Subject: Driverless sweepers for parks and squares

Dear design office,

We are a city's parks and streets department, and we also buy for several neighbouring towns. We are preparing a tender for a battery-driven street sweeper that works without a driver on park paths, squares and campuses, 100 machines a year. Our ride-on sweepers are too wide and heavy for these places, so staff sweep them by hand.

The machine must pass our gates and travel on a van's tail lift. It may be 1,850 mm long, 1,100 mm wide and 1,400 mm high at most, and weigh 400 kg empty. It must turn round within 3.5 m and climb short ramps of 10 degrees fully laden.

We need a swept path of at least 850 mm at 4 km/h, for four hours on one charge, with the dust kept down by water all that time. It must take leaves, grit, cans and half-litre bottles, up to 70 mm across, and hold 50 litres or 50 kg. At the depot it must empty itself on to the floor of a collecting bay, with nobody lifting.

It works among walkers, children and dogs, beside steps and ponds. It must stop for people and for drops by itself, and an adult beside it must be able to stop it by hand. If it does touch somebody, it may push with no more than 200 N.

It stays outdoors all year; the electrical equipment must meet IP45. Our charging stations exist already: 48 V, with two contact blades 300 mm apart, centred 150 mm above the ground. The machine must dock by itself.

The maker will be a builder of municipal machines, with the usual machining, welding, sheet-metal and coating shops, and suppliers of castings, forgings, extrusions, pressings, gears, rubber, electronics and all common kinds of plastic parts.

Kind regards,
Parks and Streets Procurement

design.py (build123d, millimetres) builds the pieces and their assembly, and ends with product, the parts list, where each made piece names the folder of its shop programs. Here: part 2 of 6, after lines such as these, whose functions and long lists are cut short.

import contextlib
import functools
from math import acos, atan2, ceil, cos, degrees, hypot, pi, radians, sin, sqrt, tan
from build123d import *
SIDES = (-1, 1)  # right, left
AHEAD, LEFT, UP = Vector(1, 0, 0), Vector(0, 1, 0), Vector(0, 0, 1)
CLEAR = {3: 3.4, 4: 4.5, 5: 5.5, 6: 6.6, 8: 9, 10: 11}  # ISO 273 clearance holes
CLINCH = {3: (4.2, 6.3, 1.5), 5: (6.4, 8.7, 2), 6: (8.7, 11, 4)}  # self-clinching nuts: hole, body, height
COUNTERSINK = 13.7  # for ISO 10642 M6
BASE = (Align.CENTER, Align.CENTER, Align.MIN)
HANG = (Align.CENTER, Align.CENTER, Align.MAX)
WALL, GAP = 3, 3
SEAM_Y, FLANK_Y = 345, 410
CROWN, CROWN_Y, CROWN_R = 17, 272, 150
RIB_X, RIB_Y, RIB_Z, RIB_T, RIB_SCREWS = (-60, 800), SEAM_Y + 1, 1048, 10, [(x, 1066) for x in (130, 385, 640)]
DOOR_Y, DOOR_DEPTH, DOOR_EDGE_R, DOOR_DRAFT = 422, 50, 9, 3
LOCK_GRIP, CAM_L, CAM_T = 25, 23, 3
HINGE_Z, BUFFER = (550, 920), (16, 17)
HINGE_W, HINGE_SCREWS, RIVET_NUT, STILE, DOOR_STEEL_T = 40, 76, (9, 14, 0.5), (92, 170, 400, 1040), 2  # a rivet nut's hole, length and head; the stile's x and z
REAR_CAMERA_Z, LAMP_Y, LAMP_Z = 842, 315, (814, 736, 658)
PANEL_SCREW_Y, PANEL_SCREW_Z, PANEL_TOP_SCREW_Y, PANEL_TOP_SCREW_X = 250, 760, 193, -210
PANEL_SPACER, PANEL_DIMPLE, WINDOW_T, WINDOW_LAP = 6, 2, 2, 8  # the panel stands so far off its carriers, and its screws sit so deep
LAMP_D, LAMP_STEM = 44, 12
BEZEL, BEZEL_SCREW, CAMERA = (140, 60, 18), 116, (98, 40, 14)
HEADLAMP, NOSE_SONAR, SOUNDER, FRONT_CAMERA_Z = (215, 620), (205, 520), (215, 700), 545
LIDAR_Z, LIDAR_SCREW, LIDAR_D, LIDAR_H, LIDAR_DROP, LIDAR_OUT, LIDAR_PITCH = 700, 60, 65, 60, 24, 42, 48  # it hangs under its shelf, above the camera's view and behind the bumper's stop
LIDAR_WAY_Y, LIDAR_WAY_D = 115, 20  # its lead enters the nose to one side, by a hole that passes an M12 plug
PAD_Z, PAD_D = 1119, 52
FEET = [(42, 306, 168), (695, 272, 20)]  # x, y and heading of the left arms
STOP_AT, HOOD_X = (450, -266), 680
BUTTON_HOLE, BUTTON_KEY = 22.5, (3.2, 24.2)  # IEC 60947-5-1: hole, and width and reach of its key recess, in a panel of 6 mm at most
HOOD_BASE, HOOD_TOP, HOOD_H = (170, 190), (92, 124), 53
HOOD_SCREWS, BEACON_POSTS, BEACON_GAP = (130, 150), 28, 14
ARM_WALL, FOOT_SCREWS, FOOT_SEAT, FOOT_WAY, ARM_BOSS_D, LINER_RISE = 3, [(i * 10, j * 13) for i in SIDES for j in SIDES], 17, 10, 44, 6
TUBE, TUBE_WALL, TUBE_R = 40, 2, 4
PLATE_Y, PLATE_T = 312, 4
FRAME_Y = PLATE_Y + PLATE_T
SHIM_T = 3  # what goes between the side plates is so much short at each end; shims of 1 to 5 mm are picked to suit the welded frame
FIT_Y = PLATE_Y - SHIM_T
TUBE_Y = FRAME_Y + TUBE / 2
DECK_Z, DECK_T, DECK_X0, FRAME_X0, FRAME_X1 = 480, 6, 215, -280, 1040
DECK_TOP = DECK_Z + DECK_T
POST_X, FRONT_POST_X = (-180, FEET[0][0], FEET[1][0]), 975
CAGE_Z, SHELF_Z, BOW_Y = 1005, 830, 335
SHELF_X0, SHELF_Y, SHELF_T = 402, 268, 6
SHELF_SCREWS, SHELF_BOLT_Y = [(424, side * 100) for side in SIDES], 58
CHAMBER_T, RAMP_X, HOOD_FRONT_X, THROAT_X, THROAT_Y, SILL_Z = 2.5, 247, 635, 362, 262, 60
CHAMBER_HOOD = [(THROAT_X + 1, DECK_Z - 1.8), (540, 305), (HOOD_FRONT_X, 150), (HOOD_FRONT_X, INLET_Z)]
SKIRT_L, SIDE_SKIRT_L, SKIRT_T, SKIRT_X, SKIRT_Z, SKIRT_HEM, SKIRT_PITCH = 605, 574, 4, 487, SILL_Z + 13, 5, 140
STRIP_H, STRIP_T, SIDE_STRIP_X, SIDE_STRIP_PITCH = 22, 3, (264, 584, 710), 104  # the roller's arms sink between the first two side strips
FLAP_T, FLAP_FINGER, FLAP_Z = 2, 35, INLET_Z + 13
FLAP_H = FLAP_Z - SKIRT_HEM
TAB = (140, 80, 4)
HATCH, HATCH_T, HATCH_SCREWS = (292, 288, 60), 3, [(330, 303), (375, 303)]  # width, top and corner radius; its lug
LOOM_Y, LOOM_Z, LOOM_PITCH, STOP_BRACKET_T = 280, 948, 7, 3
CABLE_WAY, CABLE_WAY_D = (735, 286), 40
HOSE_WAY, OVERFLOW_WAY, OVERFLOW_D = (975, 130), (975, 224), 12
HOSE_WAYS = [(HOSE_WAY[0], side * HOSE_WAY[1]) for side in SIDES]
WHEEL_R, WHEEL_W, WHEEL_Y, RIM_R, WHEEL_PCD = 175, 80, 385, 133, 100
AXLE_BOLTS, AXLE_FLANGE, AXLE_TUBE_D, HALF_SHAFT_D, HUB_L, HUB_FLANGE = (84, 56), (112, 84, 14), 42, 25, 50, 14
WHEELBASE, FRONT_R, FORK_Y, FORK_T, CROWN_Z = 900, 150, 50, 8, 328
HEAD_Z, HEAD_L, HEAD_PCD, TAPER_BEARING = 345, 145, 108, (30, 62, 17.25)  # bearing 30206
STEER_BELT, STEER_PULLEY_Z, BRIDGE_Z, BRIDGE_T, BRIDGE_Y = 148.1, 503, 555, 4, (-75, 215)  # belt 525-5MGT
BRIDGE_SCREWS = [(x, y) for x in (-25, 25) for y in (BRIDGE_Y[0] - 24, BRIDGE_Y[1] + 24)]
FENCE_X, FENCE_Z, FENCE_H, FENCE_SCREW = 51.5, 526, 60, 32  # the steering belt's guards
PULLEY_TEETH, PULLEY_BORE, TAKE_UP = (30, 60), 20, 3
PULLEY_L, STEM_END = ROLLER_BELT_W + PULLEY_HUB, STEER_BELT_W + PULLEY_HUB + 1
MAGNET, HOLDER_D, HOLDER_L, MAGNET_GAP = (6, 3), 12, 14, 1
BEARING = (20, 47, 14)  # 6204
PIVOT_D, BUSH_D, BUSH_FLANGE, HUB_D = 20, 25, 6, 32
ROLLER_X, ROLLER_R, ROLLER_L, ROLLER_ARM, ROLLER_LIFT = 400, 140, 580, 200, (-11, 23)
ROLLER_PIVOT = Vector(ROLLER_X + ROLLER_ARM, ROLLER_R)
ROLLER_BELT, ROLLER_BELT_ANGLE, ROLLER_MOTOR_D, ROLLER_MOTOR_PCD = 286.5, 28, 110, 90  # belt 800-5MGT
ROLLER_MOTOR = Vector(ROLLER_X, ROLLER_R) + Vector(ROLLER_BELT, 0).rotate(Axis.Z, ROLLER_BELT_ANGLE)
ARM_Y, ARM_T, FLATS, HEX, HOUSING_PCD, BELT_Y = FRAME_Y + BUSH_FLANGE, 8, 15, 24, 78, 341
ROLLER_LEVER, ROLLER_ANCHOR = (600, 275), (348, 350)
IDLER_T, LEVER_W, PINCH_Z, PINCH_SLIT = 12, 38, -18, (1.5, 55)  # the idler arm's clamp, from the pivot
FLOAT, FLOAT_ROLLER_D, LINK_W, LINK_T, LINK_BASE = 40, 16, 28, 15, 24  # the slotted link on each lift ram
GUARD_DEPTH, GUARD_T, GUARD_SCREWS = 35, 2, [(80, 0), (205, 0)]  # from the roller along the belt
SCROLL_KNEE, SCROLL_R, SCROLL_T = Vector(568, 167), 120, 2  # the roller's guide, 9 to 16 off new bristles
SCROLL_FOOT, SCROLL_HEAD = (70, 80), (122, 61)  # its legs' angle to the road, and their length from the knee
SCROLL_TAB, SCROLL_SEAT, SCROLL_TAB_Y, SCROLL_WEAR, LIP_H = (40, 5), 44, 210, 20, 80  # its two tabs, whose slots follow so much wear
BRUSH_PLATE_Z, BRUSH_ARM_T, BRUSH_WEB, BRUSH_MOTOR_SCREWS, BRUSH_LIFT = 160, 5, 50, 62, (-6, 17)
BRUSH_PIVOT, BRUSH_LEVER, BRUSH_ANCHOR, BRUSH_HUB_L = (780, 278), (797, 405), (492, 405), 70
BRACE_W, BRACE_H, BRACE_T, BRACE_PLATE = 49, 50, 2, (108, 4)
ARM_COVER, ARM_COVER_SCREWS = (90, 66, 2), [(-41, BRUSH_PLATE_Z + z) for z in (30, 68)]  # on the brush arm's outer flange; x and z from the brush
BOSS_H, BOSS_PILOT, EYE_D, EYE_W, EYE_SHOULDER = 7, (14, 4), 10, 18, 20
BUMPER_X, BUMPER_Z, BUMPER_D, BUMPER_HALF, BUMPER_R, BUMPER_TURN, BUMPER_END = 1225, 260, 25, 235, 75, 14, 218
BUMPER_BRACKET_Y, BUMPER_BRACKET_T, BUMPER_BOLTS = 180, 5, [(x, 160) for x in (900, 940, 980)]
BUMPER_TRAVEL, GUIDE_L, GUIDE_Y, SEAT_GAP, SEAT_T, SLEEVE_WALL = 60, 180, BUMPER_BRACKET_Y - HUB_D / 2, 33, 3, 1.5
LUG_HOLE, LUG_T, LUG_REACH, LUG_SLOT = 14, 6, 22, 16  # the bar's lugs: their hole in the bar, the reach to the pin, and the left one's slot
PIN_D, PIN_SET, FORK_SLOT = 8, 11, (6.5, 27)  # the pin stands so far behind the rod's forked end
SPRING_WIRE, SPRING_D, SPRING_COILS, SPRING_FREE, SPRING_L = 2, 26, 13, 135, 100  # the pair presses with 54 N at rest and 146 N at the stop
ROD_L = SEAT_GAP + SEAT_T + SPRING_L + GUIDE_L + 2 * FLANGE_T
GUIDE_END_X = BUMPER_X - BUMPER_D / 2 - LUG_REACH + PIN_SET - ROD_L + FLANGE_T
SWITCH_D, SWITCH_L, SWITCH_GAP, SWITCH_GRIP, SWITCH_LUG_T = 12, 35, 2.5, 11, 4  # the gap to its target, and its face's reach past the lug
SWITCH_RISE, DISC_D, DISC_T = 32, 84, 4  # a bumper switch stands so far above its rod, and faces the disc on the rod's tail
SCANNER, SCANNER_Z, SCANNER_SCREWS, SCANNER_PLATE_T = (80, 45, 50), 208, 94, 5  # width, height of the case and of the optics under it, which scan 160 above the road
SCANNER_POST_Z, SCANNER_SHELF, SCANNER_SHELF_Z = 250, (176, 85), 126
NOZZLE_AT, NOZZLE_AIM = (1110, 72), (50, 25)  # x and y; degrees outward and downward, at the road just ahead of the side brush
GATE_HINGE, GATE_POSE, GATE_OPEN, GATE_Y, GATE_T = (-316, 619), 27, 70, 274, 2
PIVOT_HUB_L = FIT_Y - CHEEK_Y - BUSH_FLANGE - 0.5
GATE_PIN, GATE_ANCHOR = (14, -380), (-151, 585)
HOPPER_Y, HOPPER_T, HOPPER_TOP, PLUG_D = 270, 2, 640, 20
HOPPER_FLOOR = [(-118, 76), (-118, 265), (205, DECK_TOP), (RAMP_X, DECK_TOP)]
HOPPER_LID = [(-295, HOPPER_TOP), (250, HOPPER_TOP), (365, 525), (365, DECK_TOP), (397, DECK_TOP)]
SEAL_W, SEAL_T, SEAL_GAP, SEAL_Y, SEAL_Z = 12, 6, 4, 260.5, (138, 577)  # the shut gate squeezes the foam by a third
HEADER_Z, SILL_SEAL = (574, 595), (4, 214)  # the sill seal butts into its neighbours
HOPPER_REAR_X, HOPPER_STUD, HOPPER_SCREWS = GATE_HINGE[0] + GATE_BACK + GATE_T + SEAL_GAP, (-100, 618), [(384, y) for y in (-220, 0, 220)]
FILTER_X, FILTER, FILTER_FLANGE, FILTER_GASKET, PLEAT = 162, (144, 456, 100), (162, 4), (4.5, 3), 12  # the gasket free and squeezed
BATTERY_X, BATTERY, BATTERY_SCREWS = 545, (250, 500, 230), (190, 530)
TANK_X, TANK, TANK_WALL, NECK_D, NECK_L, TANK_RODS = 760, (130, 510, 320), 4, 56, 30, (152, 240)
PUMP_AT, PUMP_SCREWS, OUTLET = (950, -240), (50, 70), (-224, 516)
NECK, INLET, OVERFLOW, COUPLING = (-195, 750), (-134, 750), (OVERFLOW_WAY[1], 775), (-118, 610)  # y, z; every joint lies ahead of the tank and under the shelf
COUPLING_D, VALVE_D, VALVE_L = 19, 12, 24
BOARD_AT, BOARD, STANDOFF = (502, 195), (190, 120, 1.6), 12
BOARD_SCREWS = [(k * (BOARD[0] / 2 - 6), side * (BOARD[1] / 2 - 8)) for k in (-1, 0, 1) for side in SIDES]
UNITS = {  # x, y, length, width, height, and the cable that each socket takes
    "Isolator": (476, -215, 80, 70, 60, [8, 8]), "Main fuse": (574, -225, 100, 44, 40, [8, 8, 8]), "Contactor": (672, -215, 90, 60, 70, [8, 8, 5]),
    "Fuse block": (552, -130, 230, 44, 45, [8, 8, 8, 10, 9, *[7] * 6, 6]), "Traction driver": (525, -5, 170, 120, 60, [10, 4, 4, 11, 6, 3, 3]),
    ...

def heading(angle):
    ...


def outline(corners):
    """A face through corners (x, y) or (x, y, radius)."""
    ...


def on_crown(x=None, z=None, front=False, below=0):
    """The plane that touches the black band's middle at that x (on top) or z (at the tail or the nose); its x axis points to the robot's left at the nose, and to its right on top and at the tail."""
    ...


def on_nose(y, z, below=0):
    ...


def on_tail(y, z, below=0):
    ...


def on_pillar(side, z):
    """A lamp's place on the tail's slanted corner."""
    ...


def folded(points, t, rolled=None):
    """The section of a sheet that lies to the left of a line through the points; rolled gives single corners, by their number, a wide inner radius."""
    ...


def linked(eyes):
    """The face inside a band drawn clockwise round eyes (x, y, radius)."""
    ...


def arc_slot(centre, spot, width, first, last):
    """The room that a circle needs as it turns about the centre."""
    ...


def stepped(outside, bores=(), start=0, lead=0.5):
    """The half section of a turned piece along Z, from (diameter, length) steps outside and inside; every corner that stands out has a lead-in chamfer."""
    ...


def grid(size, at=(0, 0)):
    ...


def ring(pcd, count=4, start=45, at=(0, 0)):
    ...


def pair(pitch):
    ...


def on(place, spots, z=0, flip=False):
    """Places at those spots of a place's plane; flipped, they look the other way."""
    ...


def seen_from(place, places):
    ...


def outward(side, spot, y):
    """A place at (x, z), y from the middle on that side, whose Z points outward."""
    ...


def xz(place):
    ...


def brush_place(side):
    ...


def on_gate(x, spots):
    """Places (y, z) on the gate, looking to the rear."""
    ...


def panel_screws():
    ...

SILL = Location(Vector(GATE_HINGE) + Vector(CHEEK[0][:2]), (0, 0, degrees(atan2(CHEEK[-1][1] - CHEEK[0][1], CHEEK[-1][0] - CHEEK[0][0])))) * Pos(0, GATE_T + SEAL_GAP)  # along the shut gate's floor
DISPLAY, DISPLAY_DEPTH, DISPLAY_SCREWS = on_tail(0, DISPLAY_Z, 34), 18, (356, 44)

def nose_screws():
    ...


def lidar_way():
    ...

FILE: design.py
def make_antenna_hood():
    with BuildPart() as hood:
        for wall, mode in ((0, Mode.ADD), (WALL, Mode.SUBTRACT)):
            for z, (length, width), shrink in ((0, HOOD_BASE, 2.4 * wall), (HOOD_H - wall, HOOD_TOP, wall)):
                with BuildSketch(Plane.XY.offset(z)):
                    RectangleRounded(length - shrink, width - shrink, 8 - wall)
            loft(mode=mode)
        with Locations(*grid(HOOD_SCREWS)):
            Cylinder(5, 20, align=BASE)
        for x, y in grid(HOOD_SCREWS):  # ribs from the bosses to the wall
            with BuildSketch(Plane.XZ.offset(-y)):
                add(outline([(x, 0), (x * 1.27, 0), (x * 1.05, 20), (x, 20)]))
            extrude(amount=2, both=True)
        with Locations(*grid(HOOD_SCREWS)):
            Cylinder(1.4, 13, align=BASE, mode=Mode.SUBTRACT)
        with Locations(*[(x, y, HOOD_H) for x, y in ring(2 * BEACON_POSTS, 3, 60)]):
            Cylinder(4, BEACON_GAP, align=BASE)
            Hole(CLEAR[4] / 2, 20)
        with Locations((BEACON_POSTS, 0, HOOD_H)):
            Hole(3.5, 5)
    return hood.part


def make_camera_bezel():
    length, height, depth = BEZEL
    with BuildPart() as bezel:
        with BuildSketch():
            RectangleRounded(length, height, 24)
        extrude(amount=depth)
        fillet(bezel.faces().sort_by(Axis.Z)[-1].edges(), 5)
        Box(CAMERA[0] + 0.6, CAMERA[1] + 0.6, CAMERA[2], align=BASE, mode=Mode.SUBTRACT)
        with BuildSketch():
            with Locations(*pair(64)):
                RectangleRounded(28, 32, 3)
        extrude(amount=depth, mode=Mode.SUBTRACT)
        with Locations(*pair(BEZEL_SCREW)):
            Cylinder(1.4, 13, align=BASE, mode=Mode.SUBTRACT)
    return bezel.part


# ---------------------------------------------------------------- Frame

def tube(length, holes=()):
    """A length of square tube along Y, with upright holes (diameter, spots) through both walls."""
    with BuildPart() as part:
        with BuildSketch(Plane.XZ):
            RectangleRounded(TUBE, TUBE, TUBE_R)
            RectangleRounded(TUBE - 2 * TUBE_WALL, TUBE - 2 * TUBE_WALL, TUBE_R - TUBE_WALL, mode=Mode.SUBTRACT)
        extrude(amount=length / 2, both=True)
        for d, spots in holes:
            with Locations(*spots):
                Hole(d / 2)
    return part.part


VENT = [(4.5, [(0, 0)])]  # lets the air out of a tube that is welded shut


def make_main_rail():
    return tube(FRAME_X1 - FRAME_X0)


def make_top_rail():
    return tube(POST_X[2] - POST_X[0] + TUBE)


def make_cage_post():
    return tube(CAGE_Z - DECK_Z, VENT)


def make_hinge_post():
    with BuildPart() as post:
        add(make_cage_post())
        with Locations(*[(0, z + step - (DECK_Z + CAGE_Z) / 2, TUBE / 2) for z in HINGE_Z for step, _ in pair(HINGE_SCREWS)]):
            Hole(RIVET_NUT[0] / 2, 2 * TUBE_WALL)
    return post.part


def make_front_post():
    return tube(SHELF_Z - DECK_Z)


def make_cross_tube():
    return tube(2 * FRAME_Y, VENT)


def make_shelf_beam():
    return tube(2 * FRAME_Y, [(CLEAR[8], [(0, side * SHELF_BOLT_Y) for side in SIDES])])


def make_roof_bow():
    """Serves at both pairs of arms."""
    return tube(2 * BOW_Y, [(12.5, [(0, side * y) for _, y, _ in FEET for side in SIDES])])


def skirt_screws(z=SKIRT_Z):
    return [(k * SKIRT_PITCH, z) for k in range(-2, 3)]


def side_skirt_screws():
    return [(middle + x, SKIRT_Z) for middle in SIDE_STRIP_X for x, _ in pair(SIDE_STRIP_PITCH)]


def swing_slot(middle, width, below):
    """The room for what the roller arms carry, from so many degrees under its place to the top of the lift."""
    return arc_slot(ROLLER_PIVOT, middle, width, below, -ROLLER_LIFT[1] - 1)


def shaft_slot():
    return swing_slot(Vector(ROLLER_X, ROLLER_R), 32, 28)


def hatch_outline(gap, bottom):
    width, top, radius = HATCH
    x0, x1 = ROLLER_X - width / 2 - gap, ROLLER_X + width / 2 + gap
    return outline([(x0, bottom, 3), (x0, top + gap, radius + gap), (x1, top + gap, radius + gap), (x1, bottom, 3)])


def hatch_nuts():
    return [(x, z) for x, z in side_skirt_screws() if abs(x - ROLLER_X) < HATCH[0] / 2]


def plate_nuts(side):
    return side_skirt_screws() if side > 0 else [spot for spot in side_skirt_screws() if spot not in hatch_nuts()] + HATCH_SCREWS


def side_plate(side, openings):
    hinge_x, hinge_z = GATE_HINGE
    with BuildPart() as plate:
        with BuildSketch():
            add(outline([(FRAME_X0, 122, 20), (FRAME_X0, 540, 40), (hinge_x - 15, hinge_z - 20, 20), (hinge_x - 15, HOPPER_TOP, 15), (-80, HOPPER_TOP, 15), (-80, DECK_Z, 30),
                         (790, DECK_Z), (790, DECK_Z - TUBE), (810, DECK_Z - TUBE), (810, SILL_Z, 5), (195, SILL_Z, 5), (150, 122, 20),
                         (22, 122, 3), (22, WHEEL_R + 22, 22), (-22, WHEEL_R + 22, 22), (-22, 122, 3)]))
            add(openings, mode=Mode.SUBTRACT)
            for d, spots in ((CLEAR[10], grid(AXLE_BOLTS, (0, WHEEL_R))), (CLEAR[8], [GATE_HINGE, HOPPER_STUD, BRUSH_PIVOT]), (BUSH_D + 0.5, [ROLLER_PIVOT]),
                             (BOSS_PILOT[0] + 0.3, [GATE_ANCHOR] + [ROLLER_ANCHOR] * (side < 0)), (CLINCH[5][0], plate_nuts(side))):
                with Locations(*spots):
                    Circle(d / 2, mode=Mode.SUBTRACT)
        extrude(amount=PLATE_T)
    return plate.part


def make_left_side_plate():
    return side_plate(1, [swing_slot(ROLLER_MOTOR, ROLLER_MOTOR_D + 8, -ROLLER_LIFT[0]), shaft_slot()])


def make_right_side_plate():
    return side_plate(-1, [hatch_outline(1, 0)])


def make_roller_hatch():
    """With it, the skirt and the idler arm off, a worn roller slides off its shaft through the right door."""
    with BuildPart() as hatch:
        with BuildSketch():
            add(hatch_outline(0, SILL_Z))
            add(shaft_slot(), mode=Mode.SUBTRACT)
            with Locations(*hatch_nuts()):
                Circle(CLINCH[5][0] / 2, mode=Mode.SUBTRACT)
        extrude(amount=PLATE_T)
    return hatch.part


def make_hatch_lug():
    (x0, z), (x1, _) = HATCH_SCREWS
    with BuildPart() as lug:
        with BuildSketch():
            with Locations(((x0 + x1) / 2, z - 10)):
                RectangleRounded(x1 - x0 + 24, 44, 5)
            with Locations(*HATCH_SCREWS):
                Circle(CLEAR[5] / 2, mode=Mode.SUBTRACT)
        extrude(amount=HATCH_T)
    return lug.part


def make_deck():
    stem = (WHEELBASE, 0)
    both = lambda spots: [(x, side * y) for x, y in spots for side in SIDES]
    with BuildPart() as deck:
        with BuildSketch():
            with Locations(((DECK_X0 + FRAME_X1) / 2, 0)):
                RectangleRounded(FRAME_X1 - DECK_X0, 2 * FRAME_Y, 3)
            with Locations(((RAMP_X + THROAT_X) / 2, 0)):
                RectangleRounded(THROAT_X - RAMP_X, 2 * THROAT_Y, 8, mode=Mode.SUBTRACT)
            for d, spots in ((80.4, [stem]), (CLEAR[8], ring(HEAD_PCD, at=stem)), (CABLE_WAY_D, both([CABLE_WAY])), (12.5, HOSE_WAYS), (OVERFLOW_D + 4.5, [OVERFLOW_WAY]),
                             (6, grid(BATTERY_SCREWS, (BATTERY_X, 0)) + both(BUMPER_BOLTS)), (5, grid(PUMP_SCREWS, PUMP_AT)),
                             (6, HOPPER_SCREWS + grid(TANK_RODS, (TANK_X, 0)) + [(WHEELBASE + x, y) for x, y in BRIDGE_SCREWS])):
                with Locations(*spots):
                    Circle(d / 2, mode=Mode.SUBTRACT)
        extrude(amount=DECK_T)
    return deck.part


def make_chamber_hood():
    with BuildPart() as hood:
        extrude(Plane.XZ * folded(CHAMBER_HOOD, CHAMBER_T), PLATE_Y, both=True)
        with BuildSketch(Plane.YZ.offset(HOOD_FRONT_X)):
            with Locations(*skirt_screws(FLAP_Z)):
                Circle(CLINCH[5][0] / 2)
        extrude(amount=CHAMBER_T, mode=Mode.SUBTRACT)
    return hood.part


def make_chamber_back():
    with BuildPart() as back:
        with BuildSketch():
            with Locations((0, (SILL_Z + DECK_Z) / 2)):
                Rectangle(2 * PLATE_Y, DECK_Z - SILL_Z)
            with Locations(*skirt_screws()):
                Circle(CLINCH[5][0] / 2, mode=Mode.SUBTRACT)
        extrude(amount=CHAMBER_T)
    return back.part


def make_bulkhead():
    with BuildPart() as bulkhead:
        extrude(Plane.XZ * folded([(SHELF_X0 + 36, SHELF_Z), (SHELF_X0, SHELF_Z), (SHELF_X0, DECK_TOP)], CHAMBER_T), SHELF_Y, both=True)
        with Locations(*[(x, y, SHELF_Z) for x, y in SHELF_SCREWS]):
            Hole(CLINCH[5][0] / 2, 5)
    return bulkhead.part


def unit_screws(name):
    """Small units have two screws, large ones four."""
    _, _, length, width, _, _ = UNITS[name]
    return grid((length - 10, width - 20)) if width > 100 else pair(length - 10)


def make_shelf():
    with BuildPart() as shelf:
        with BuildSketch():
            with Locations(((SHELF_X0 + FRONT_POST_X + TUBE / 2) / 2, 0)):
                RectangleRounded(FRONT_POST_X + TUBE / 2 - SHELF_X0, 2 * SHELF_Y, 8)
            units = [(UNITS[name][0] + x, UNITS[name][1] + y) for name in UNITS for x, y in unit_screws(name)]
            for d, spots in ((4, units), (4.2, [(BOARD_AT[0] + x, BOARD_AT[1] + y) for x, y in BOARD_SCREWS]), (CLEAR[5], SHELF_SCREWS), (CLEAR[8], [(FRONT_POST_X, side * SHELF_BOLT_Y) for side in SIDES])):
                with Locations(*spots):
                    Circle(d / 2, mode=Mode.SUBTRACT)
        extrude(amount=SHELF_T)
    return shelf.part


def make_cover_tab():
    length, width, t = TAB
    with BuildPart() as tab:
        extrude(outline([(-11, -9, 7), (-11, 9, 7), (length, width / 2, 4), (length, -width / 2, 4)]), t)
        Hole(CLINCH[5][0] / 2)
    return tab.part


def make_rib_tab():
    """Its slot sets the shell's height, and lets it grow along the rail."""
    foot = CAGE_Z + TUBE - RIB_SCREWS[0][1]
    with BuildPart() as tab:
        with BuildSketch():
            add(outline([(-15, foot), (-15, 11, 6), (15, 11, 6), (15, foot)]))
            SlotCenterToCenter(3, CLEAR[5], mode=Mode.SUBTRACT)
        extrude(amount=TAB[2])
    return tab.part


def make_loom_bar():
    """The loom lies on it, under a cable tie through its two slots."""
    length = FRAME_Y - LOOM_Y + 16
    with BuildPart() as bar:
        with BuildSketch():
            add(outline([(-12, 0), (-12, length, 5), (12, length, 5), (12, 0)]))
            with Locations((0, 7), (0, length - 7)):
                SlotOverall(9, 4, mode=Mode.SUBTRACT)
        extrude(amount=3)
    return bar.part


def make_stop_bracket():
    """Leads a blow on the stop button past the roof into the top rail, and keeps it from turning; about the button, from the roof's underside."""
    (key, reach), t = BUTTON_KEY, STOP_BRACKET_T
    foot = Vector(-TUBE_Y + 10 - STOP_AT[1], CAGE_Z + TUBE + WALL - PAD_Z)
    knee, shoulder = foot + (0, 20), Vector(-22, 0)
    with BuildPart() as bracket:
        for corners, half in (([Vector(20, 0), shoulder, knee, foot], 18), ([(shoulder + knee) / 2, knee, foot], 36)):
            extrude(Plane.YZ * folded([tuple(corner) for corner in corners], t), half, both=True)
        fillet(bracket.edges().filter_by(Axis.Z).group_by(Axis.Y)[-1], 10)
        with BuildSketch():
            Circle(BUTTON_HOLE / 2)
            Rectangle(reach - BUTTON_HOLE / 2, key, align=(Align.MIN, Align.CENTER))
        extrude(amount=-t, mode=Mode.SUBTRACT)
    return bracket.part


@functools.cache
def make_left_lamp_bracket():
    """Lies behind the pillar, and reaches across to the display panel's screw and forward to the cage post."""
    slope, tail = CROWN / (SEAM_Y - CROWN_Y), on_tail(0, PANEL_SCREW_Z)
    depth = lambda y: -slope * (y - CROWN_Y) - WALL * hypot(1, slope)
    flat, outer = WALL + PANEL_SPACER, SEAM_Y - 6
    knee = CROWN_Y + (flat - WALL * hypot(1, slope)) / slope
    with BuildPart() as bracket:
        section = folded([(14 - PANEL_SCREW_Y, -flat), (-knee, -flat), (-outer, depth(outer)), (-outer, -170)], CHAMBER_T)
        extrude(tail * Pos(0, 72) * (Plane.XZ * section), 190)
        split(bisect_by=Plane.YZ.offset(POST_X[0] - TUBE / 2), keep=Keep.BOTTOM)
        with Locations(on_pillar(1, LAMP_Z[-1]) * Pos(12, 8)):  # room for the gate to swing
            Box(120, 40, 60, align=(Align.MIN, Align.MAX, Align.CENTER), mode=Mode.SUBTRACT)
        with Locations(*[on_pillar(1, z) for z in LAMP_Z]):
            Hole(LAMP_STEM / 2 + 0.5, 10)
        with Locations(on_tail(PANEL_SCREW_Y, PANEL_SCREW_Z)):
            Hole(CLINCH[5][0] / 2, 15)
    return bracket.part


def make_right_lamp_bracket():
    with BuildPart() as bracket:
        mirror(make_left_lamp_bracket(), Plane.XZ)
    return bracket.part


def make_lock_keeper():
    """From the frame's face, about the lock's axis."""
    height = DOOR_Y - LOCK_GRIP - FRAME_Y - TUBE
    with BuildPart() as keeper:
        extrude(Plane.XZ * folded([(15, height), (CAM_L + 12, height), (CAM_L + 12, 0)], 3), 12, both=True)
    return keeper.part


def make_display_carrier():
    top = on_crown(x=PANEL_TOP_SCREW_X).location * Pos(0, 0, -WALL - PANEL_SPACER)
    low, up, screw, onward = xz(DISPLAY * Pos(0, -36)), xz(DISPLAY * Pos(0, 1)) - xz(DISPLAY), xz(top), xz(top * Pos(0, 1)) - xz(top)
    knee, end = low + up * ((screw - low).cross(onward).Z / up.cross(onward).Z), screw + onward * 28
    with BuildPart() as carrier:
        extrude(Plane.XZ * folded([(end.X, CAGE_Z + TUBE), (end.X, end.Y), (knee.X, knee.Y), (low.X, low.Y)], CHAMBER_T), PANEL_TOP_SCREW_Y + 14, both=True)
        with Locations(*panel_screws()[2:]):
            Hole(CLINCH[5][0] / 2, 14)
        with Locations(*on(DISPLAY, grid(DISPLAY_SCREWS))):
            Hole(CLEAR[4] / 2, 5)
        with BuildSketch(Plane(DISPLAY)):
            RectangleRounded(300, 40, 8)
        extrude(amount=-5, mode=Mode.SUBTRACT)
    return carrier.part


def make_nose_bracket():
    low, high = xz(on_nose(0, 500, WALL)), xz(on_nose(0, 725, WALL))
    foot = low + (high - low) * ((DECK_TOP - low.Y) / (high.Y - low.Y))
    with BuildPart() as bracket:
        extrude(Plane.XZ * folded([(FRAME_X1 - 10, DECK_TOP), (foot.X, foot.Y), (high.X, high.Y), (FRONT_POST_X + TUBE / 2 + 20, SHELF_Z - 14), (FRONT_POST_X + TUBE / 2, SHELF_Z - 14)], 3), 150, both=True)
        with Locations(*nose_screws()):
            Hole(CLINCH[5][0] / 2, 8)
        with Locations(on_nose(*COUPLING)):
            Hole(COUPLING_D / 2 + 0.25, 8)
        with Locations(lidar_way()):
            Hole(LIDAR_WAY_D / 2 + 6, 8)
        with BuildSketch(Plane(on_nose(0, FRONT_CAMERA_Z + 55))):
            RectangleRounded(170, 156, 10)
        extrude(amount=-8, mode=Mode.SUBTRACT)
    return bracket.part


def lidar_seat():
    return Location((0, -LIDAR_DROP - 3, LIDAR_OUT), (90, 0, 0))


def make_lidar_shelf():
    """It reaches past the lidar on every side, and takes rain and knocks first."""
    with BuildPart() as shelf:
        extrude(Plane.YZ * folded([(-LIDAR_DROP - 3, LIDAR_OUT + LIDAR_D / 2 + 5), (-LIDAR_DROP - 3, 0), (16, 0)], 3), 45, both=True)
        fillet(shelf.edges().filter_by(Axis.Y).group_by(Axis.Z)[-1], 30)
        with Locations(*pair(LIDAR_SCREW)):
            Hole(CLEAR[5] / 2, 5)
        with Locations(*on(lidar_seat(), pair(LIDAR_PITCH))):
            Hole(CLEAR[4] / 2, 5)
    return shelf.part


def turned(outside, bores=(), **more):
    with BuildPart() as part:
        revolve(stepped(outside, bores, **more))
    return part.part


def make_pivot_hub():
    return turned([(HUB_D, PIVOT_HUB_L)], [(BUSH_D, PIVOT_HUB_L)])


def make_brush_hub():
    return turned([(HUB_D, BRUSH_HUB_L)], [(BUSH_D, BRUSH_HUB_L)])


def make_pivot_bush():
    """Pressed into its hub with 0.08 of interference, and trapped there by its flange, which stands on z = 0."""
    return turned([(BUSH_D + 0.08, 20), (HUB_D, BUSH_FLANGE - 0.3)], [(PIVOT_D + 0.2, 19.7 + BUSH_FLANGE)], start=-20)


def boss(height):
    """Its pilot finds the hole in the plate that it is welded to."""
    return turned([BOSS_PILOT, (22, height)], [(8, BOSS_PILOT[1] + height)], start=-BOSS_PILOT[1])


def make_ram_boss():
    return boss(BOSS_H)


def make_anchor_boss():
    return boss(ARM_Y + IDLER_T + BOSS_H - FRAME_Y)


def make_hopper_stud():
    length = FIT_Y - HOPPER_Y
    return turned([(20, length)], [(0, length - 18), (8, 18)])


def make_arm_boss():
    height = PAD_Z - WALL - CAGE_Z - 2 * TUBE
    with BuildPart() as post:
        revolve(stepped([(ARM_BOSS_D, height)], [(FOOT_WAY, height)], start=-height))
        with Locations(*FOOT_SCREWS):
            Hole(3, 14)
    return post.part


# ---------------------------------------------------------------- Running gear

def make_wheel_hub():
    """The wheel's face is z = 0. DIN 6885 keyway 8 for the 25 mm half shaft; 4 x M10 on PCD 100."""
    with BuildPart() as hub:
        revolve(stepped([(50, HUB_L - HUB_FLANGE), (124, HUB_FLANGE), (50, 10)], [(HALF_SHAFT_D, HUB_L), (40, 10)], start=-HUB_L, lead=1))
        with Locations((HALF_SHAFT_D / 2, 0, 0)):
            Box(6.6, 8, HUB_L, align=HANG, mode=Mode.SUBTRACT)
        with Locations(*ring(WHEEL_PCD)):
            Hole(5)
    return hub.part


def make_axle_shim():
    """Drops over the axle's tube, between its flange and the side plate."""
    length, height, _ = AXLE_FLANGE
    with BuildPart() as shim:
        with BuildSketch():
            RectangleRounded(length, height, 5)
            with Locations((0, -height / 2)):
                SlotCenterToCenter(height, AXLE_TUBE_D + 0.5, rotation=90, mode=Mode.SUBTRACT)
            with Locations(*grid(AXLE_BOLTS)):
                Circle(CLEAR[10] / 2, mode=Mode.SUBTRACT)
        extrude(amount=SHIM_T)
    return shim.part


def make_steering_head():
    _, seat, width = TAPER_BEARING
    flange = DECK_Z - HEAD_Z
    with BuildPart() as head:
        revolve(stepped([(80, flange - 12), (128, 12), (80, HEAD_L - flange)], [(seat, width + 7), (55, HEAD_L - 2 * width - 7), (seat, width)], lead=1))
        with Locations(*ring(HEAD_PCD)):
            Hole(4)
    return head.part


def stem_keyway():
    """DIN 6885 keyway 6: its middle along the stem, and its length."""
    return STEER_PULLEY_Z - CROWN_Z + 15, 22


def make_steering_stem():
    """Its collar stands on the fork's crown; M30 x 1.5 for the locknut, and a pocket for the magnet's holder."""
    collar, (key_z, key_l) = HEAD_Z + 7 - CROWN_Z, stem_keyway()
    seats = STEER_PULLEY_Z - CROWN_Z - collar
    with BuildPart() as stem:
        revolve(stepped([(29.8, 6), (40, collar), (30, seats), (PULLEY_BORE - 0.02, STEM_END)], [(0, STEM_END + 3 + collar + seats), (6.1, 3)], start=-6))
        with BuildSketch(Plane.YZ.offset(PULLEY_BORE / 2 - 3.5)):
            with Locations((0, key_z)):
                SlotOverall(key_l, 6, rotation=90)
        extrude(amount=5, mode=Mode.SUBTRACT)
    return stem.part


def make_magnet_holder():
    """Brass: it keeps the encoder's magnet 11 mm off the steel, and the encoder is centred on it before its screws are drawn tight."""
    d, depth = MAGNET
    return turned([(d, depth - 0.2), (HOLDER_D, HOLDER_L)], [(0, HOLDER_L - 0.2), (d + 0.1, depth)], start=0.2 - depth)


def make_fork_crown():
    with BuildPart() as crown:
        with BuildSketch():
            RectangleRounded(100, 2 * (FORK_Y + FORK_T + 8), 5)
            Circle(15, mode=Mode.SUBTRACT)
        extrude(amount=-10)
    return crown.part


def make_fork_leg():
    top = CROWN_Z - 10 - FRONT_R
    with BuildPart() as leg:
        extrude(outline([(-22, -22, 18), (-44, top), (44, top), (22, -22, 18)]), FORK_T)
        Hole(CLEAR[10] / 2)
    return leg.part


def make_front_axle():
    return turned([(BEARING[0], 2 * FORK_Y)], [(10, 22), (0, 2 * FORK_Y - 44), (10, 22)], start=-FORK_Y)


def make_axle_spacer():
    length = FORK_Y - WHEEL_W / 2 - 0.1  # the fork clamps the axle, and leaves the bearings free of end load
    return turned([(27, length)], [(BEARING[0] + 0.2, length)], lead=0.3)


def take_up(holes, angle):
    """Slots for a motor's pilot and screws, along which it slides to tension its belt."""
    along = heading(angle) * (TAKE_UP / 2)
    return [linked([(x + way * along.X, y + way * along.Y, d / 2) for way in SIDES]) for d, spots in holes for x, y in spots]


def make_steering_bridge():
    (near, far), top = BRIDGE_Y, BRIDGE_Z - DECK_TOP
    with BuildPart() as bridge:
        extrude(Plane.YZ * folded([(near - 36, 0), (near, 0), (near, top), (far, top), (far, 0), (far + 36, 0)], BRIDGE_T), 45, both=True)
        for d, spots in ((CLEAR[6], BRIDGE_SCREWS), (22, [(0, 0)]), (4, pair(46))):
            with Locations(*spots):
                Hole(d / 2)
        with BuildSketch(Plane.XY.offset(top)):
            add(take_up([(50.4, [(0, STEER_BELT)]), (CLEAR[6], ring(70, at=(0, STEER_BELT)))], 90))
        extrude(amount=BRIDGE_T, mode=Mode.SUBTRACT)
        with Locations(*[outward(1, (way * FENCE_SCREW, FENCE_Z - DECK_TOP), 0) for way in SIDES]):
            Hole(2)
    return bridge.part


def make_steering_guard():
    """Closes one open side of the bridge."""
    near, far = BRIDGE_Y[0] - BRIDGE_T, BRIDGE_Y[1] + BRIDGE_T
    with BuildPart() as guard:
        extrude(folded([(FENCE_SCREW - 10, far), (FENCE_X, far), (FENCE_X, near), (FENCE_SCREW - 10, near)], GUARD_T), FENCE_H / 2, both=True)
        with Locations(outward(1, (FENCE_SCREW, 0), 0)):
            Hole(CLEAR[4] / 2)
    return guard.part


# ---------------------------------------------------------------- Sweeping gear

def make_pivot_rod():
    return turned([(PIVOT_D, 2 * FIT_Y)], [(8, 18), (0, 2 * FIT_Y - 36), (8, 18)], start=-FIT_Y, lead=1)


def make_cross_shaft():
    """Ties the two roller arms together without play: welded into the drive arm, and pinched by the idler arm on a pair of flats. Two seats under it carry the roller's guide."""
    half = ARM_Y + IDLER_T
    with BuildPart() as shaft:
        revolve(stepped([(PIVOT_D, 2 * half)], start=-half))
        with Locations(*[(side * (FLATS / 2 + 5), 0, -ARM_Y) for side in SIDES]):
            Box(10, PIVOT_D, 20, align=HANG, mode=Mode.SUBTRACT)
        with Locations(*[outward(1, (0, side * SCROLL_TAB_Y), FLATS / 2) for side in SIDES]):
            Box(PIVOT_D, SCROLL_SEAT, 5, align=BASE, mode=Mode.SUBTRACT)
            Hole(3)
    return shaft.part


def scroll_foot():
    """The front of the guide's lower leg, on the line of its screws."""
    angle, length = SCROLL_FOOT
    spot, out = SCROLL_KNEE - heading(angle) * (length - STRIP_H / 2), heading(angle - 90)
    return Plane((spot.X, 0, spot.Y), LEFT, (out.X, 0, out.Y)).offset(SCROLL_T)


def make_roller_guide():
    """Rides with the roller's arms. It keeps litter on the bristles, behind the cross shaft, and lets it go toward the hopper's throat."""
    head, foot = SCROLL_KNEE + heading(SCROLL_HEAD[0]) * SCROLL_HEAD[1], SCROLL_KNEE - heading(SCROLL_FOOT[0]) * SCROLL_FOOT[1]
    with BuildPart() as guide:
        extrude(Plane.XZ * folded([tuple(head), tuple(SCROLL_KNEE), tuple(foot)], SCROLL_T, {1: SCROLL_R}), SKIRT_L / 2, both=True)
        with Locations(*on(scroll_foot().location, skirt_screws(0))):
            Hole(CLINCH[5][0] / 2, 2 * SCROLL_T)
    return guide.part


def make_guide_tab():
    """Welded to the guide; from its screw under the cross shaft. As the bristles wear, the guide is slid after them along the slot."""
    (low, _), (high, _), half = SCROLL_FOOT, SCROLL_HEAD, SCROLL_TAB[0] / 2
    centre = SCROLL_KNEE + heading(90 + (low + high) / 2) * (SCROLL_R / cos(radians(high - low) / 2)) - ROLLER_PIVOT
    root = centre.X + sqrt((SCROLL_R + SCROLL_T) ** 2 - (centre.Y + FLATS / 2) ** 2)
    with BuildPart() as tab:
        with BuildSketch():
            add(outline([(root, -half), (root, half), (SCROLL_WEAR + 9, half, 8), (SCROLL_WEAR + 9, -half, 8)]))
            with Locations((SCROLL_WEAR / 2, 0)):
                SlotCenterToCenter(SCROLL_WEAR, CLEAR[6], mode=Mode.SUBTRACT)
        extrude(amount=-SCROLL_TAB[1])
    return tab.part


def roller_keyway():
    return BELT_Y + 14, 22


def make_roller_shaft():
    """24 mm hexagon bar with a bearing seat at each end, and a DIN 6885 keyway 6 for the pulley."""
    (key_z, key_l), right = roller_keyway(), ARM_Y + IDLER_T - ARM_T
    with BuildPart() as shaft:
        revolve(stepped([(BEARING[0], 15), (30, right + ARM_Y), (BEARING[0], BELT_Y + PULLEY_L - ARM_Y)], start=-right - 15))
        with BuildSketch():
            RegularPolygon(HEX / 2, 6, major_radius=False)
        extrude(amount=400, both=True, mode=Mode.INTERSECT)
        with BuildSketch(Plane.YZ.offset(PULLEY_BORE / 2 - 3.5)):
            with Locations((0, key_z)):
                SlotOverall(key_l, 6, rotation=90)
        extrude(amount=5, mode=Mode.SUBTRACT)
    return shaft.part


def roller_arm(t, inside, shapes, holes, slots=()):
    """About its pivot, with the seat of the bearing housing at its tail; inside is the face toward the frame."""
    with BuildPart() as arm:
        with BuildSketch():
            for shape in shapes:
                add(shape)
            for slot in slots:
                add(slot, mode=Mode.SUBTRACT)
            for d, spots in ((56.3, [(-ROLLER_ARM, 0)]), *holes):
                with Locations(*spots):
                    Circle(d / 2, mode=Mode.SUBTRACT)
        extrude(amount=t)
        with Locations(*on(inside, ring(HOUSING_PCD, 3, 0, (-ROLLER_ARM, 0)))):  # flush screws pass the skirt
            CounterSinkHole(CLEAR[6] / 2, COUNTERSINK / 2, t, 90)
    return arm.part


def make_drive_arm():
    x, z, _ = ROLLER_MOTOR - ROLLER_PIVOT
    guard = [Vector(-ROLLER_ARM, 0) + heading(ROLLER_BELT_ANGLE) * along for along, _ in GUARD_SCREWS]
    slots = take_up([(50.4, [(x, z)]), (CLEAR[8], ring(ROLLER_MOTOR_PCD, at=(x, z)))], ROLLER_BELT_ANGLE)
    return roller_arm(ARM_T, Pos(0, 0, ARM_T), [linked([(-ROLLER_ARM, 0, 50), (x, z, 60), (0, 0, 24)])], [(6, guard), (PIVOT_D + 0.2, [(0, 0)])], slots)


def make_belt_guard():
    """A tray over the roller's belt, about the roller's axis; its rim stands on the drive arm, and only the roller's smooth hub looks through, behind the door."""
    t, top = GUARD_T, GUARD_DEPTH + GUARD_T
    half = [(-52, 22), (-20, 54), (ROLLER_BELT + 29, 27)]
    corners = [Vector(spot) for spot in half + [(x, -y) for x, y in half[::-1]]]
    with BuildPart() as guard:
        extrude(Plane.XY.offset(GUARD_DEPTH) * outline([(c.X, c.Y) for c in corners]), t)
        for a, b in zip(corners, corners[1:] + corners[:1]):
            way = (b - a).normalized()
            extrude(Plane(a + way * t, x_dir=(-way.Y, way.X, 0), z_dir=way) * folded([(2 * t, 0), (2 * t, top), (0, top)], t), (b - a).length - 2 * t)
        Hole(23)
        with Locations(*GUARD_SCREWS):
            Hole(CLEAR[6] / 2)
    return guard.part


def pinch_screw():
    return Location((LEVER_W / 2, PINCH_Z, IDLER_T / 2), (0, 90, 0))


def make_idler_arm():
    """A slit up the lever frees a jaw, which one screw draws onto the cross shaft's flats."""
    (x, z, _), half, heel, (slit, rise) = Vector(ROLLER_LEVER) - ROLLER_PIVOT, LEVER_W / 2, PINCH_Z - 8, PINCH_SLIT
    lever = outline([(-half, heel), (x - half, z + half, 18), (x + half, z + half, 18), (half, heel, 2)])
    with BuildPart() as arm:
        add(roller_arm(IDLER_T, Rot(180, 0, 0), [linked([(-ROLLER_ARM, 0, 50), (-half, 0, -heel)]), lever], [(BOSS_PILOT[0] + 0.3, [(x, z)])]))
        with BuildSketch():
            Circle(PIVOT_D / 2 + 0.1)
            Rectangle(FLATS + 0.2, 2 * PIVOT_D, mode=Mode.INTERSECT)
            with Locations((FLATS / 2 + 0.1 - slit / 2, 0)):
                SlotOverall(2 * rise, slit, rotation=90)
        extrude(amount=IDLER_T, mode=Mode.SUBTRACT)
        with Locations(pinch_screw()):
            CounterBoreHole(3, CLEAR[6] / 2, half - FLATS / 2, 27)
    return arm.part


def make_bearing_housing():
    _, seat, width = BEARING
    with BuildPart() as housing:
        revolve(stepped([(56, ARM_T), (92, 9)], [(seat, width), (41, ARM_T + 9 - width)]))
        with Locations(*ring(HOUSING_PCD, 3, 0)):
            Hole(3)
    return housing.part


def strip(length, below, above, t, screws):
    """It reaches so far below and above the line of its screws."""
    with BuildPart() as part:
        with BuildSketch():
            with Locations((0, (above - below) / 2)):
                RectangleRounded(length, above + below, 3)
            with Locations(*screws):
                Circle(CLEAR[5] / 2, mode=Mode.SUBTRACT)
        extrude(amount=t)
    return part.part


def make_skirt():
    return strip(SKIRT_L, SKIRT_Z - SKIRT_HEM, 12, SKIRT_T, skirt_screws(0))


def make_side_skirt():
    return strip(SIDE_SKIRT_L, SKIRT_Z - SKIRT_HEM, 12, SKIRT_T, [(x - SKIRT_X, 0) for x, _ in side_skirt_screws()])


def flap_slits(height):
    """Width, lower and upper end of each, in a flap that hangs so far below its screws."""
    return [(3, *[((k + 0.5) * FLAP_FINGER, z) for z in (-height - 1, -STRIP_H / 2 - 5)]) for k in range(-8, 8)]


def fingered(height):
    """Thin and slit into fingers, which litter pushes aside on its way to the roller."""
    with BuildPart() as flap:
        add(strip(SKIRT_L, height, 12, FLAP_T, skirt_screws(0)))
        with BuildSketch():
            add([linked([(*low, width / 2), (*high, width / 2)]) for width, low, high in flap_slits(height)])
        extrude(amount=FLAP_T, mode=Mode.SUBTRACT)
    return flap.part


def make_front_flap():
    return fingered(FLAP_H)


def make_guide_lip():
    """Carries the guide on toward the road, and turns low throws upward."""
    return fingered(LIP_H)


def make_clamp_strip():
    return strip(SKIRT_L, STRIP_H / 2, STRIP_H / 2, STRIP_T, skirt_screws(0))


def make_side_strip():
    return strip(SIDE_STRIP_PITCH + 20, STRIP_H / 2, STRIP_H / 2, STRIP_T, pair(SIDE_STRIP_PITCH))


def make_float_link():
    """Screwed on a lift ram's rod. The ram lifts by one end of the slot; once lowered, the brush rides on the road by its own weight."""
    with BuildPart() as link:
        with BuildSketch():
            add(outline([(-LINK_BASE, -LINK_W / 2, 3), (-LINK_BASE, LINK_W / 2, 3), (FLOAT + 16, LINK_W / 2, 13), (FLOAT + 16, -LINK_W / 2, 13)]))
            with Locations((FLOAT / 2, 0)):
                SlotCenterToCenter(FLOAT - 0.4, FLOAT_ROLLER_D + 0.4, mode=Mode.SUBTRACT)
        extrude(amount=LINK_T / 2, both=True)
        with Locations(Location((-LINK_BASE, 0, 0), (0, -90, 0))):
            Hole(4, LINK_BASE)
    return link.part

def make_float_roller():
    """Turns on a shoulder screw; its flange keeps the link on."""
    return turned([(FLOAT_ROLLER_D, EYE_SHOULDER - 2.2), (22, 2)], [(EYE_D + 0.1, EYE_SHOULDER - 0.2)], lead=0.3)


@functools.cache
def make_right_brush_arm():
    """A channel about the brush's axis: the gearmotor stands on its floor, and its inner web runs back to the pivot and up to the lift."""
    t, z, web = BRUSH_ARM_T, BRUSH_PLATE_Z, BRUSH_WEB + BRUSH_ARM_T
    pivot, lever = (xz(brush_place(-1).inverse() * outward(-1, spot, 0)) for spot in (BRUSH_PIVOT, BRUSH_LEVER))
    with BuildPart() as arm:
        extrude(Plane.YZ * folded([(-web, z + 30), (-web, z), (web, z), (web, z + 30)], t), 50, both=True)
        with BuildSketch(Plane.XZ.offset(-web)):
            add(outline([(50, z + 30), (-50, z + 30), (-50, z + 40, 6), (pivot.X - 22, pivot.Y - 30, 22), (lever.X - 21, lever.Y + 16, 16), (lever.X + 19, lever.Y + 18, 16),
                         (pivot.X + 28, pivot.Y + 34, 25), (-10, z + 112, 30), (50, z + 55, 20)]))
            with Locations(pivot):
                Circle(HUB_D / 2 + 0.1, mode=Mode.SUBTRACT)
            with Locations(lever):
                Circle(BOSS_PILOT[0] / 2 + 0.15, mode=Mode.SUBTRACT)
        extrude(amount=t)
        with BuildSketch(Plane.XZ.offset(BRUSH_WEB)):
            add(outline([(-50, z + 30), (-50, z + 80), (-34, z + 80, 8), (-24, z + 30)]))
        extrude(amount=t)
        with Locations(*[outward(-1, spot, web) for spot in ARM_COVER_SCREWS]):
            Hole(2.5, 2 * t)
        with Locations((0, 0, z)):
            Hole(15, 8)
            with Locations(*grid((BRUSH_MOTOR_SCREWS, BRUSH_MOTOR_SCREWS - 10))):
                Hole(CLEAR[6] / 2, 8)
    return arm.part


def make_left_brush_arm():
    with BuildPart() as arm:
        mirror(make_right_brush_arm(), Plane.XZ)
    return arm.part


def brace_reach():
    """The brush arm's pivot, as seen from the brush's axis."""
    return xz(brush_place(-1).inverse() * outward(-1, BRUSH_PIVOT, 0))


def make_arm_brace():
    """A channel from the hub to the motor's seat. Welded to the web it closes a box, which bears a kerb's push from the side."""
    y = BRACE_H / 2
    with BuildPart() as brace:
        extrude(Plane.YZ * folded([(-y, BRACE_W), (-y, 0), (y, 0), (y, BRACE_W)], BRACE_T), -brace_reach().X - 50 - BRACE_PLATE[1])
        Hole(HUB_D / 2 + 0.1)
    return brace.part


def make_brace_plate():
    height, t = BRACE_PLATE
    with BuildPart() as plate:
        with BuildSketch():
            RectangleRounded(2 * BRUSH_WEB + BRUSH_ARM_T, height, 8)
        extrude(amount=t)
    return plate.part


def make_brush_arm_cover():
    """Takes a kerb's scrapes in place of the gearmotor and the brace."""
    (length, height, t), ((x, low), (_, high)) = ARM_COVER, ARM_COVER_SCREWS
    with BuildPart() as cover:
        with BuildSketch():
            with Locations((x + 14 - length / 2, (low + high) / 2)):
                RectangleRounded(length, height, 10)
            with Locations(*ARM_COVER_SCREWS):
                Circle(CLEAR[5] / 2, mode=Mode.SUBTRACT)
        extrude(amount=t)
    return cover.part


def make_lift_lug():
    top = DECK_Z - BRUSH_ANCHOR[1]
    with BuildPart() as lug:
        extrude(outline([(-18, -16, 14), (-50, top), (18, top), (18, -16, 14)]), ARM_T)
        Hole(BOSS_PILOT[0] / 2 + 0.15)
    return lug.part


def bumper_end(side):
    """The place of the bumper tube's end, looking out of it."""
    way = Vector(-sin(radians(BUMPER_TURN)), side * cos(radians(BUMPER_TURN)))
    bend = Vector(BUMPER_R * (cos(radians(BUMPER_TURN)) - 1), side * (BUMPER_HALF + BUMPER_R * sin(radians(BUMPER_TURN))))
    return Plane(bend + way * BUMPER_END, x_dir=(side * way.Y, -side * way.X, 0), z_dir=way)


def lug_places():
    """On the back of the bar, looking to the rear."""
    return [Location((-BUMPER_D / 2, side * GUIDE_Y, 0), (0, -90, 0)) for side in SIDES]


def make_bumper_tube():
    right, left = bumper_end(-1), bumper_end(1)
    with BuildPart() as bumper:
        with BuildLine() as path:
            Line((0, -BUMPER_HALF), (0, BUMPER_HALF))
            for side, end in zip(SIDES, (right, left)):
                TangentArc((0, side * BUMPER_HALF), end.origin - end.z_dir * BUMPER_END, tangent=(0, side))
                Line(end.origin - end.z_dir * BUMPER_END, end.origin)
        with BuildSketch(right):
            Circle(BUMPER_D / 2)
            Circle(BUMPER_D / 2 - 2.5, mode=Mode.SUBTRACT)
        sweep(path=path.wire())
        with Locations(*lug_places()):
            Hole(LUG_HOLE / 2, 8)
    return bumper.part


def bumper_lug(slot):
    """About its pin. Its tongue finds the hole in the bar that it is welded to."""
    half, tongue = 14 + slot / 2, LUG_HOLE / 2 - 1
    side = [(-12, half, 10), (LUG_REACH, half), (LUG_REACH, tongue), (LUG_REACH + 6, tongue, 1)]
    with BuildPart() as lug:
        with BuildSketch():
            add(outline(side + [(x, -y, *radius) for x, y, *radius in side[::-1]]))
            if slot:
                SlotCenterToCenter(slot, PIN_D + 0.3, rotation=90, mode=Mode.SUBTRACT)
            else:
                Circle(PIN_D / 2 + 0.15, mode=Mode.SUBTRACT)
        extrude(amount=LUG_T / 2, both=True)
    return lug.part


def make_bumper_eye():
    return bumper_lug(0)


def make_slotted_eye():
    """Its slot takes up what the guides stray from their spacing and from parallel, and lets one end of the bar give way alone."""
    return bumper_lug(LUG_SLOT)


def make_bumper_rod():
    with BuildPart() as rod:
        revolve(stepped([(PIVOT_D, ROD_L)], [(0, ROD_L - 18), (8, 18)], lead=1))
        Box(FORK_SLOT[0], PIVOT_D, FORK_SLOT[1], align=BASE, mode=Mode.SUBTRACT)
        with Locations(Location((0, 0, PIN_SET), (0, 90, 0))):
            Hole(PIN_D / 2)
    return rod.part


def make_spring_seat():
    return make_ring(PIVOT_D + 0.2, HUB_D + 6, SEAT_T)


def make_stop_sleeve():
    """Round the spring; it meets the guide's bush before the coils close."""
    return make_ring(HUB_D - 2 * SLEEVE_WALL, HUB_D, SPRING_L - BUMPER_TRAVEL)


def make_switch_disc():
    """The rod's stop, and a flat target that covers the whole face of its switch, however it is turned."""
    return make_ring(8.5, DISC_D, DISC_T)


def make_switch_lug():
    """About the switch, which two nuts set to its gap; +Y points to the plate that it is welded to."""
    with BuildPart() as lug:
        extrude(outline([(-14, -13, 8), (-14, HUB_D / 2), (14, HUB_D / 2), (14, -13, 8)]), SWITCH_LUG_T)
        Hole(SWITCH_D / 2 + 0.25)
    return lug.part


def make_bumper_spring():
    return make_ring(SPRING_D - 2 * SPRING_WIRE, SPRING_D, SPRING_L)


def make_bumper_guide():
    return turned([(HUB_D, GUIDE_L)], [(BUSH_D, 22), (BUSH_D - 2, GUIDE_L - 44), (BUSH_D, 22)])


def make_bumper_tip():
    with BuildPart() as tip:
        revolve(stepped([(BUMPER_D - 5.3, 20)], start=-20, lead=1))
        with BuildLine(Plane.XZ) as path:
            bend = JernArc((0, 0), (0, 1), 18, -55)
            PolarLine(bend @ 1, 12, direction=bend % 1)
        with BuildSketch():
            Circle(BUMPER_D / 2)
        sweep(path=path.wire())
        fillet(tip.faces().filter_by(GeomType.PLANE).sort_by(Axis.X)[-1].edges(), 9)
    return tip.part


@functools.cache
def make_right_bumper_bracket():
    """Carries a guide and its switch."""
    top, t, y, x0, x1 = DECK_Z, BUMPER_BRACKET_T, BUMPER_BRACKET_Y, BUMPER_BOLTS[0][0] - 10, BUMPER_BOLTS[-1][0] + 10
    nose, tail, low, high = GUIDE_END_X + GUIDE_L, GUIDE_END_X, BUMPER_Z - 18, BUMPER_Z + SWITCH_RISE
    with BuildPart() as bracket:
        extrude(Plane.YZ.offset(x0) * folded([(34 - y, top), (-y - t, top), (-y - t, top - 30)], t), x1 - x0)
        with BuildSketch(Plane.XZ.offset(y)):
            add(outline([(x0, top - 30), (x1, top - 30), (nose, high, 40), (nose, low, 5), (tail, low, 5), (tail, high + 25, 30)]))
            with Locations((x0 + 60, high + 55)):
                Circle(40, mode=Mode.SUBTRACT)
        extrude(amount=t)
        with Locations(*[(x, -y, top) for x, y in BUMPER_BOLTS]):
            Hole(CLEAR[6] / 2, 8)
    return bracket.part


def make_left_bumper_bracket():
    with BuildPart() as bracket:
        mirror(make_right_bumper_bracket(), Plane.XZ)
    return bracket.part


def make_scanner_post():
    return tube(DECK_Z - SCANNER_POST_Z)


def scanner_place():
    return Plane((FRAME_X1 + TUBE + SCANNER_PLATE_T, 0, SCANNER_Z), LEFT, AHEAD).location


def nozzle_places():
    """Under the scanner's shelf, looking down, with X along the spray."""
    return [Plane((NOZZLE_AT[0], side * NOZZLE_AT[1], SCANNER_SHELF_Z - SCANNER_PLATE_T), heading(side * NOZZLE_AIM[0]), -UP).location for side in SIDES]


def make_scanner_plate():
    """Hangs ahead of the front wheel; about the middle of the scanner's screws. Its shelf keeps stones and spray off the optics."""
    (width, reach), t = SCANNER_SHELF, SCANNER_PLATE_T
    half, top, shelf = width / 2, SCANNER_POST_Z + TUBE - SCANNER_Z, SCANNER_SHELF_Z - SCANNER_Z
    with BuildPart() as plate:
        extrude(Plane.YZ * folded([(-30, 0), (shelf, 0), (shelf, reach)], t), half, both=True)
        fillet(plate.edges().filter_by(Axis.Y).group_by(Axis.Z)[-1], 45)
        extrude(outline([(-half, -30), (-TUBE / 2 - 8, top, 8), (TUBE / 2 + 8, top, 8), (half, -30)]), -t)
        with Locations(*pair(SCANNER_SCREWS)):
            Hole(2.5)
        with Locations(*seen_from(scanner_place(), nozzle_places())):
            Hole(5.25, 2 * t)
    return plate.part


# ---------------------------------------------------------------- Hopper, air and water

@functools.cache
def make_left_hopper_side():
    """Its rear and lower edges are folded inward and carry the seals."""
    (front, _), knee, lip, _ = HOPPER_FLOOR
    t, (low, high), rear = HOPPER_T, HEADER_Z, HOPPER_REAR_X + 2 * HOPPER_T
    edge = Plane(SILL * Pos(0, 2 * t))
    heel, toe = (edge.origin + edge.x_dir * ((x - edge.origin.X) / edge.x_dir.X) for x in (rear, front))
    with BuildPart() as side:
        extrude(outline([(rear, heel.Y), (rear, high), (HOPPER_LID[0][0], high, 10), HOPPER_LID[0], (*HOPPER_LID[1], 2), (*HOPPER_LID[2], 2), HOPPER_LID[3], lip, knee, (front, toe.Y, 3)]), t)
        for a, b in ((heel, Vector(rear, low)), (edge.origin + edge.x_dir * (SILL_SEAL[1] - 4), heel)):
            way = (b - a).normalized()
            extrude(Plane(a, x_dir=(-way.Y, way.X, 0), z_dir=way) * folded([(0, 0), (2 * t, 0), (2 * t, 16)], t), (b - a).length)
        with Locations(GATE_ANCHOR):  # the gate ram's screw comes out through the open hopper
            Hole(PLUG_D / 2)
    return side.part


def make_right_hopper_side():
    with BuildPart() as side:
        mirror(make_left_hopper_side(), Plane.XY.offset(HOPPER_T / 2))
    return side.part


def floor_edge(y=0):
    """The seat of the switch edge that faces the gate's lip."""
    x, z = HOPPER_FLOOR[0]
    return on_gate(x - HOPPER_T, [(y, z + 12)])[0]


def make_hopper_floor():
    with BuildPart() as floor:
        extrude(Plane.XZ * folded(HOPPER_FLOOR, HOPPER_T), HOPPER_Y - HOPPER_T, both=True)
        with Locations(floor_edge(-SEAL_Y + 20)):  # the switch edge's lead
            Hole(4, 2 * HOPPER_T)
    return floor.part


def make_hopper_header():
    """Closes the hopper under the gate's hinge, so that the fan draws through the brush chamber alone."""
    low, high = HEADER_Z
    with BuildPart() as header:
        extrude(Plane.XZ * folded([HOPPER_LID[0], (HOPPER_LID[0][0], high), (HOPPER_REAR_X, high), (HOPPER_REAR_X, low + 0.5)], HOPPER_T), HOPPER_Y - HOPPER_T, both=True)
    return header.part


def make_hopper_lid():
    with BuildPart() as lid:
        extrude(Plane.XZ * folded(HOPPER_LID, HOPPER_T), HOPPER_Y, both=True)
        with BuildSketch(Plane((FILTER_X, 0, HOPPER_TOP))):
            RectangleRounded(FILTER[0] - 12, FILTER[1] - 28, 6)
        extrude(amount=HOPPER_T, mode=Mode.SUBTRACT)
        with Locations(*[(x, y, DECK_TOP) for x, y in HOPPER_SCREWS]):
            Hole(CLEAR[6] / 2, 3)
    return lid.part
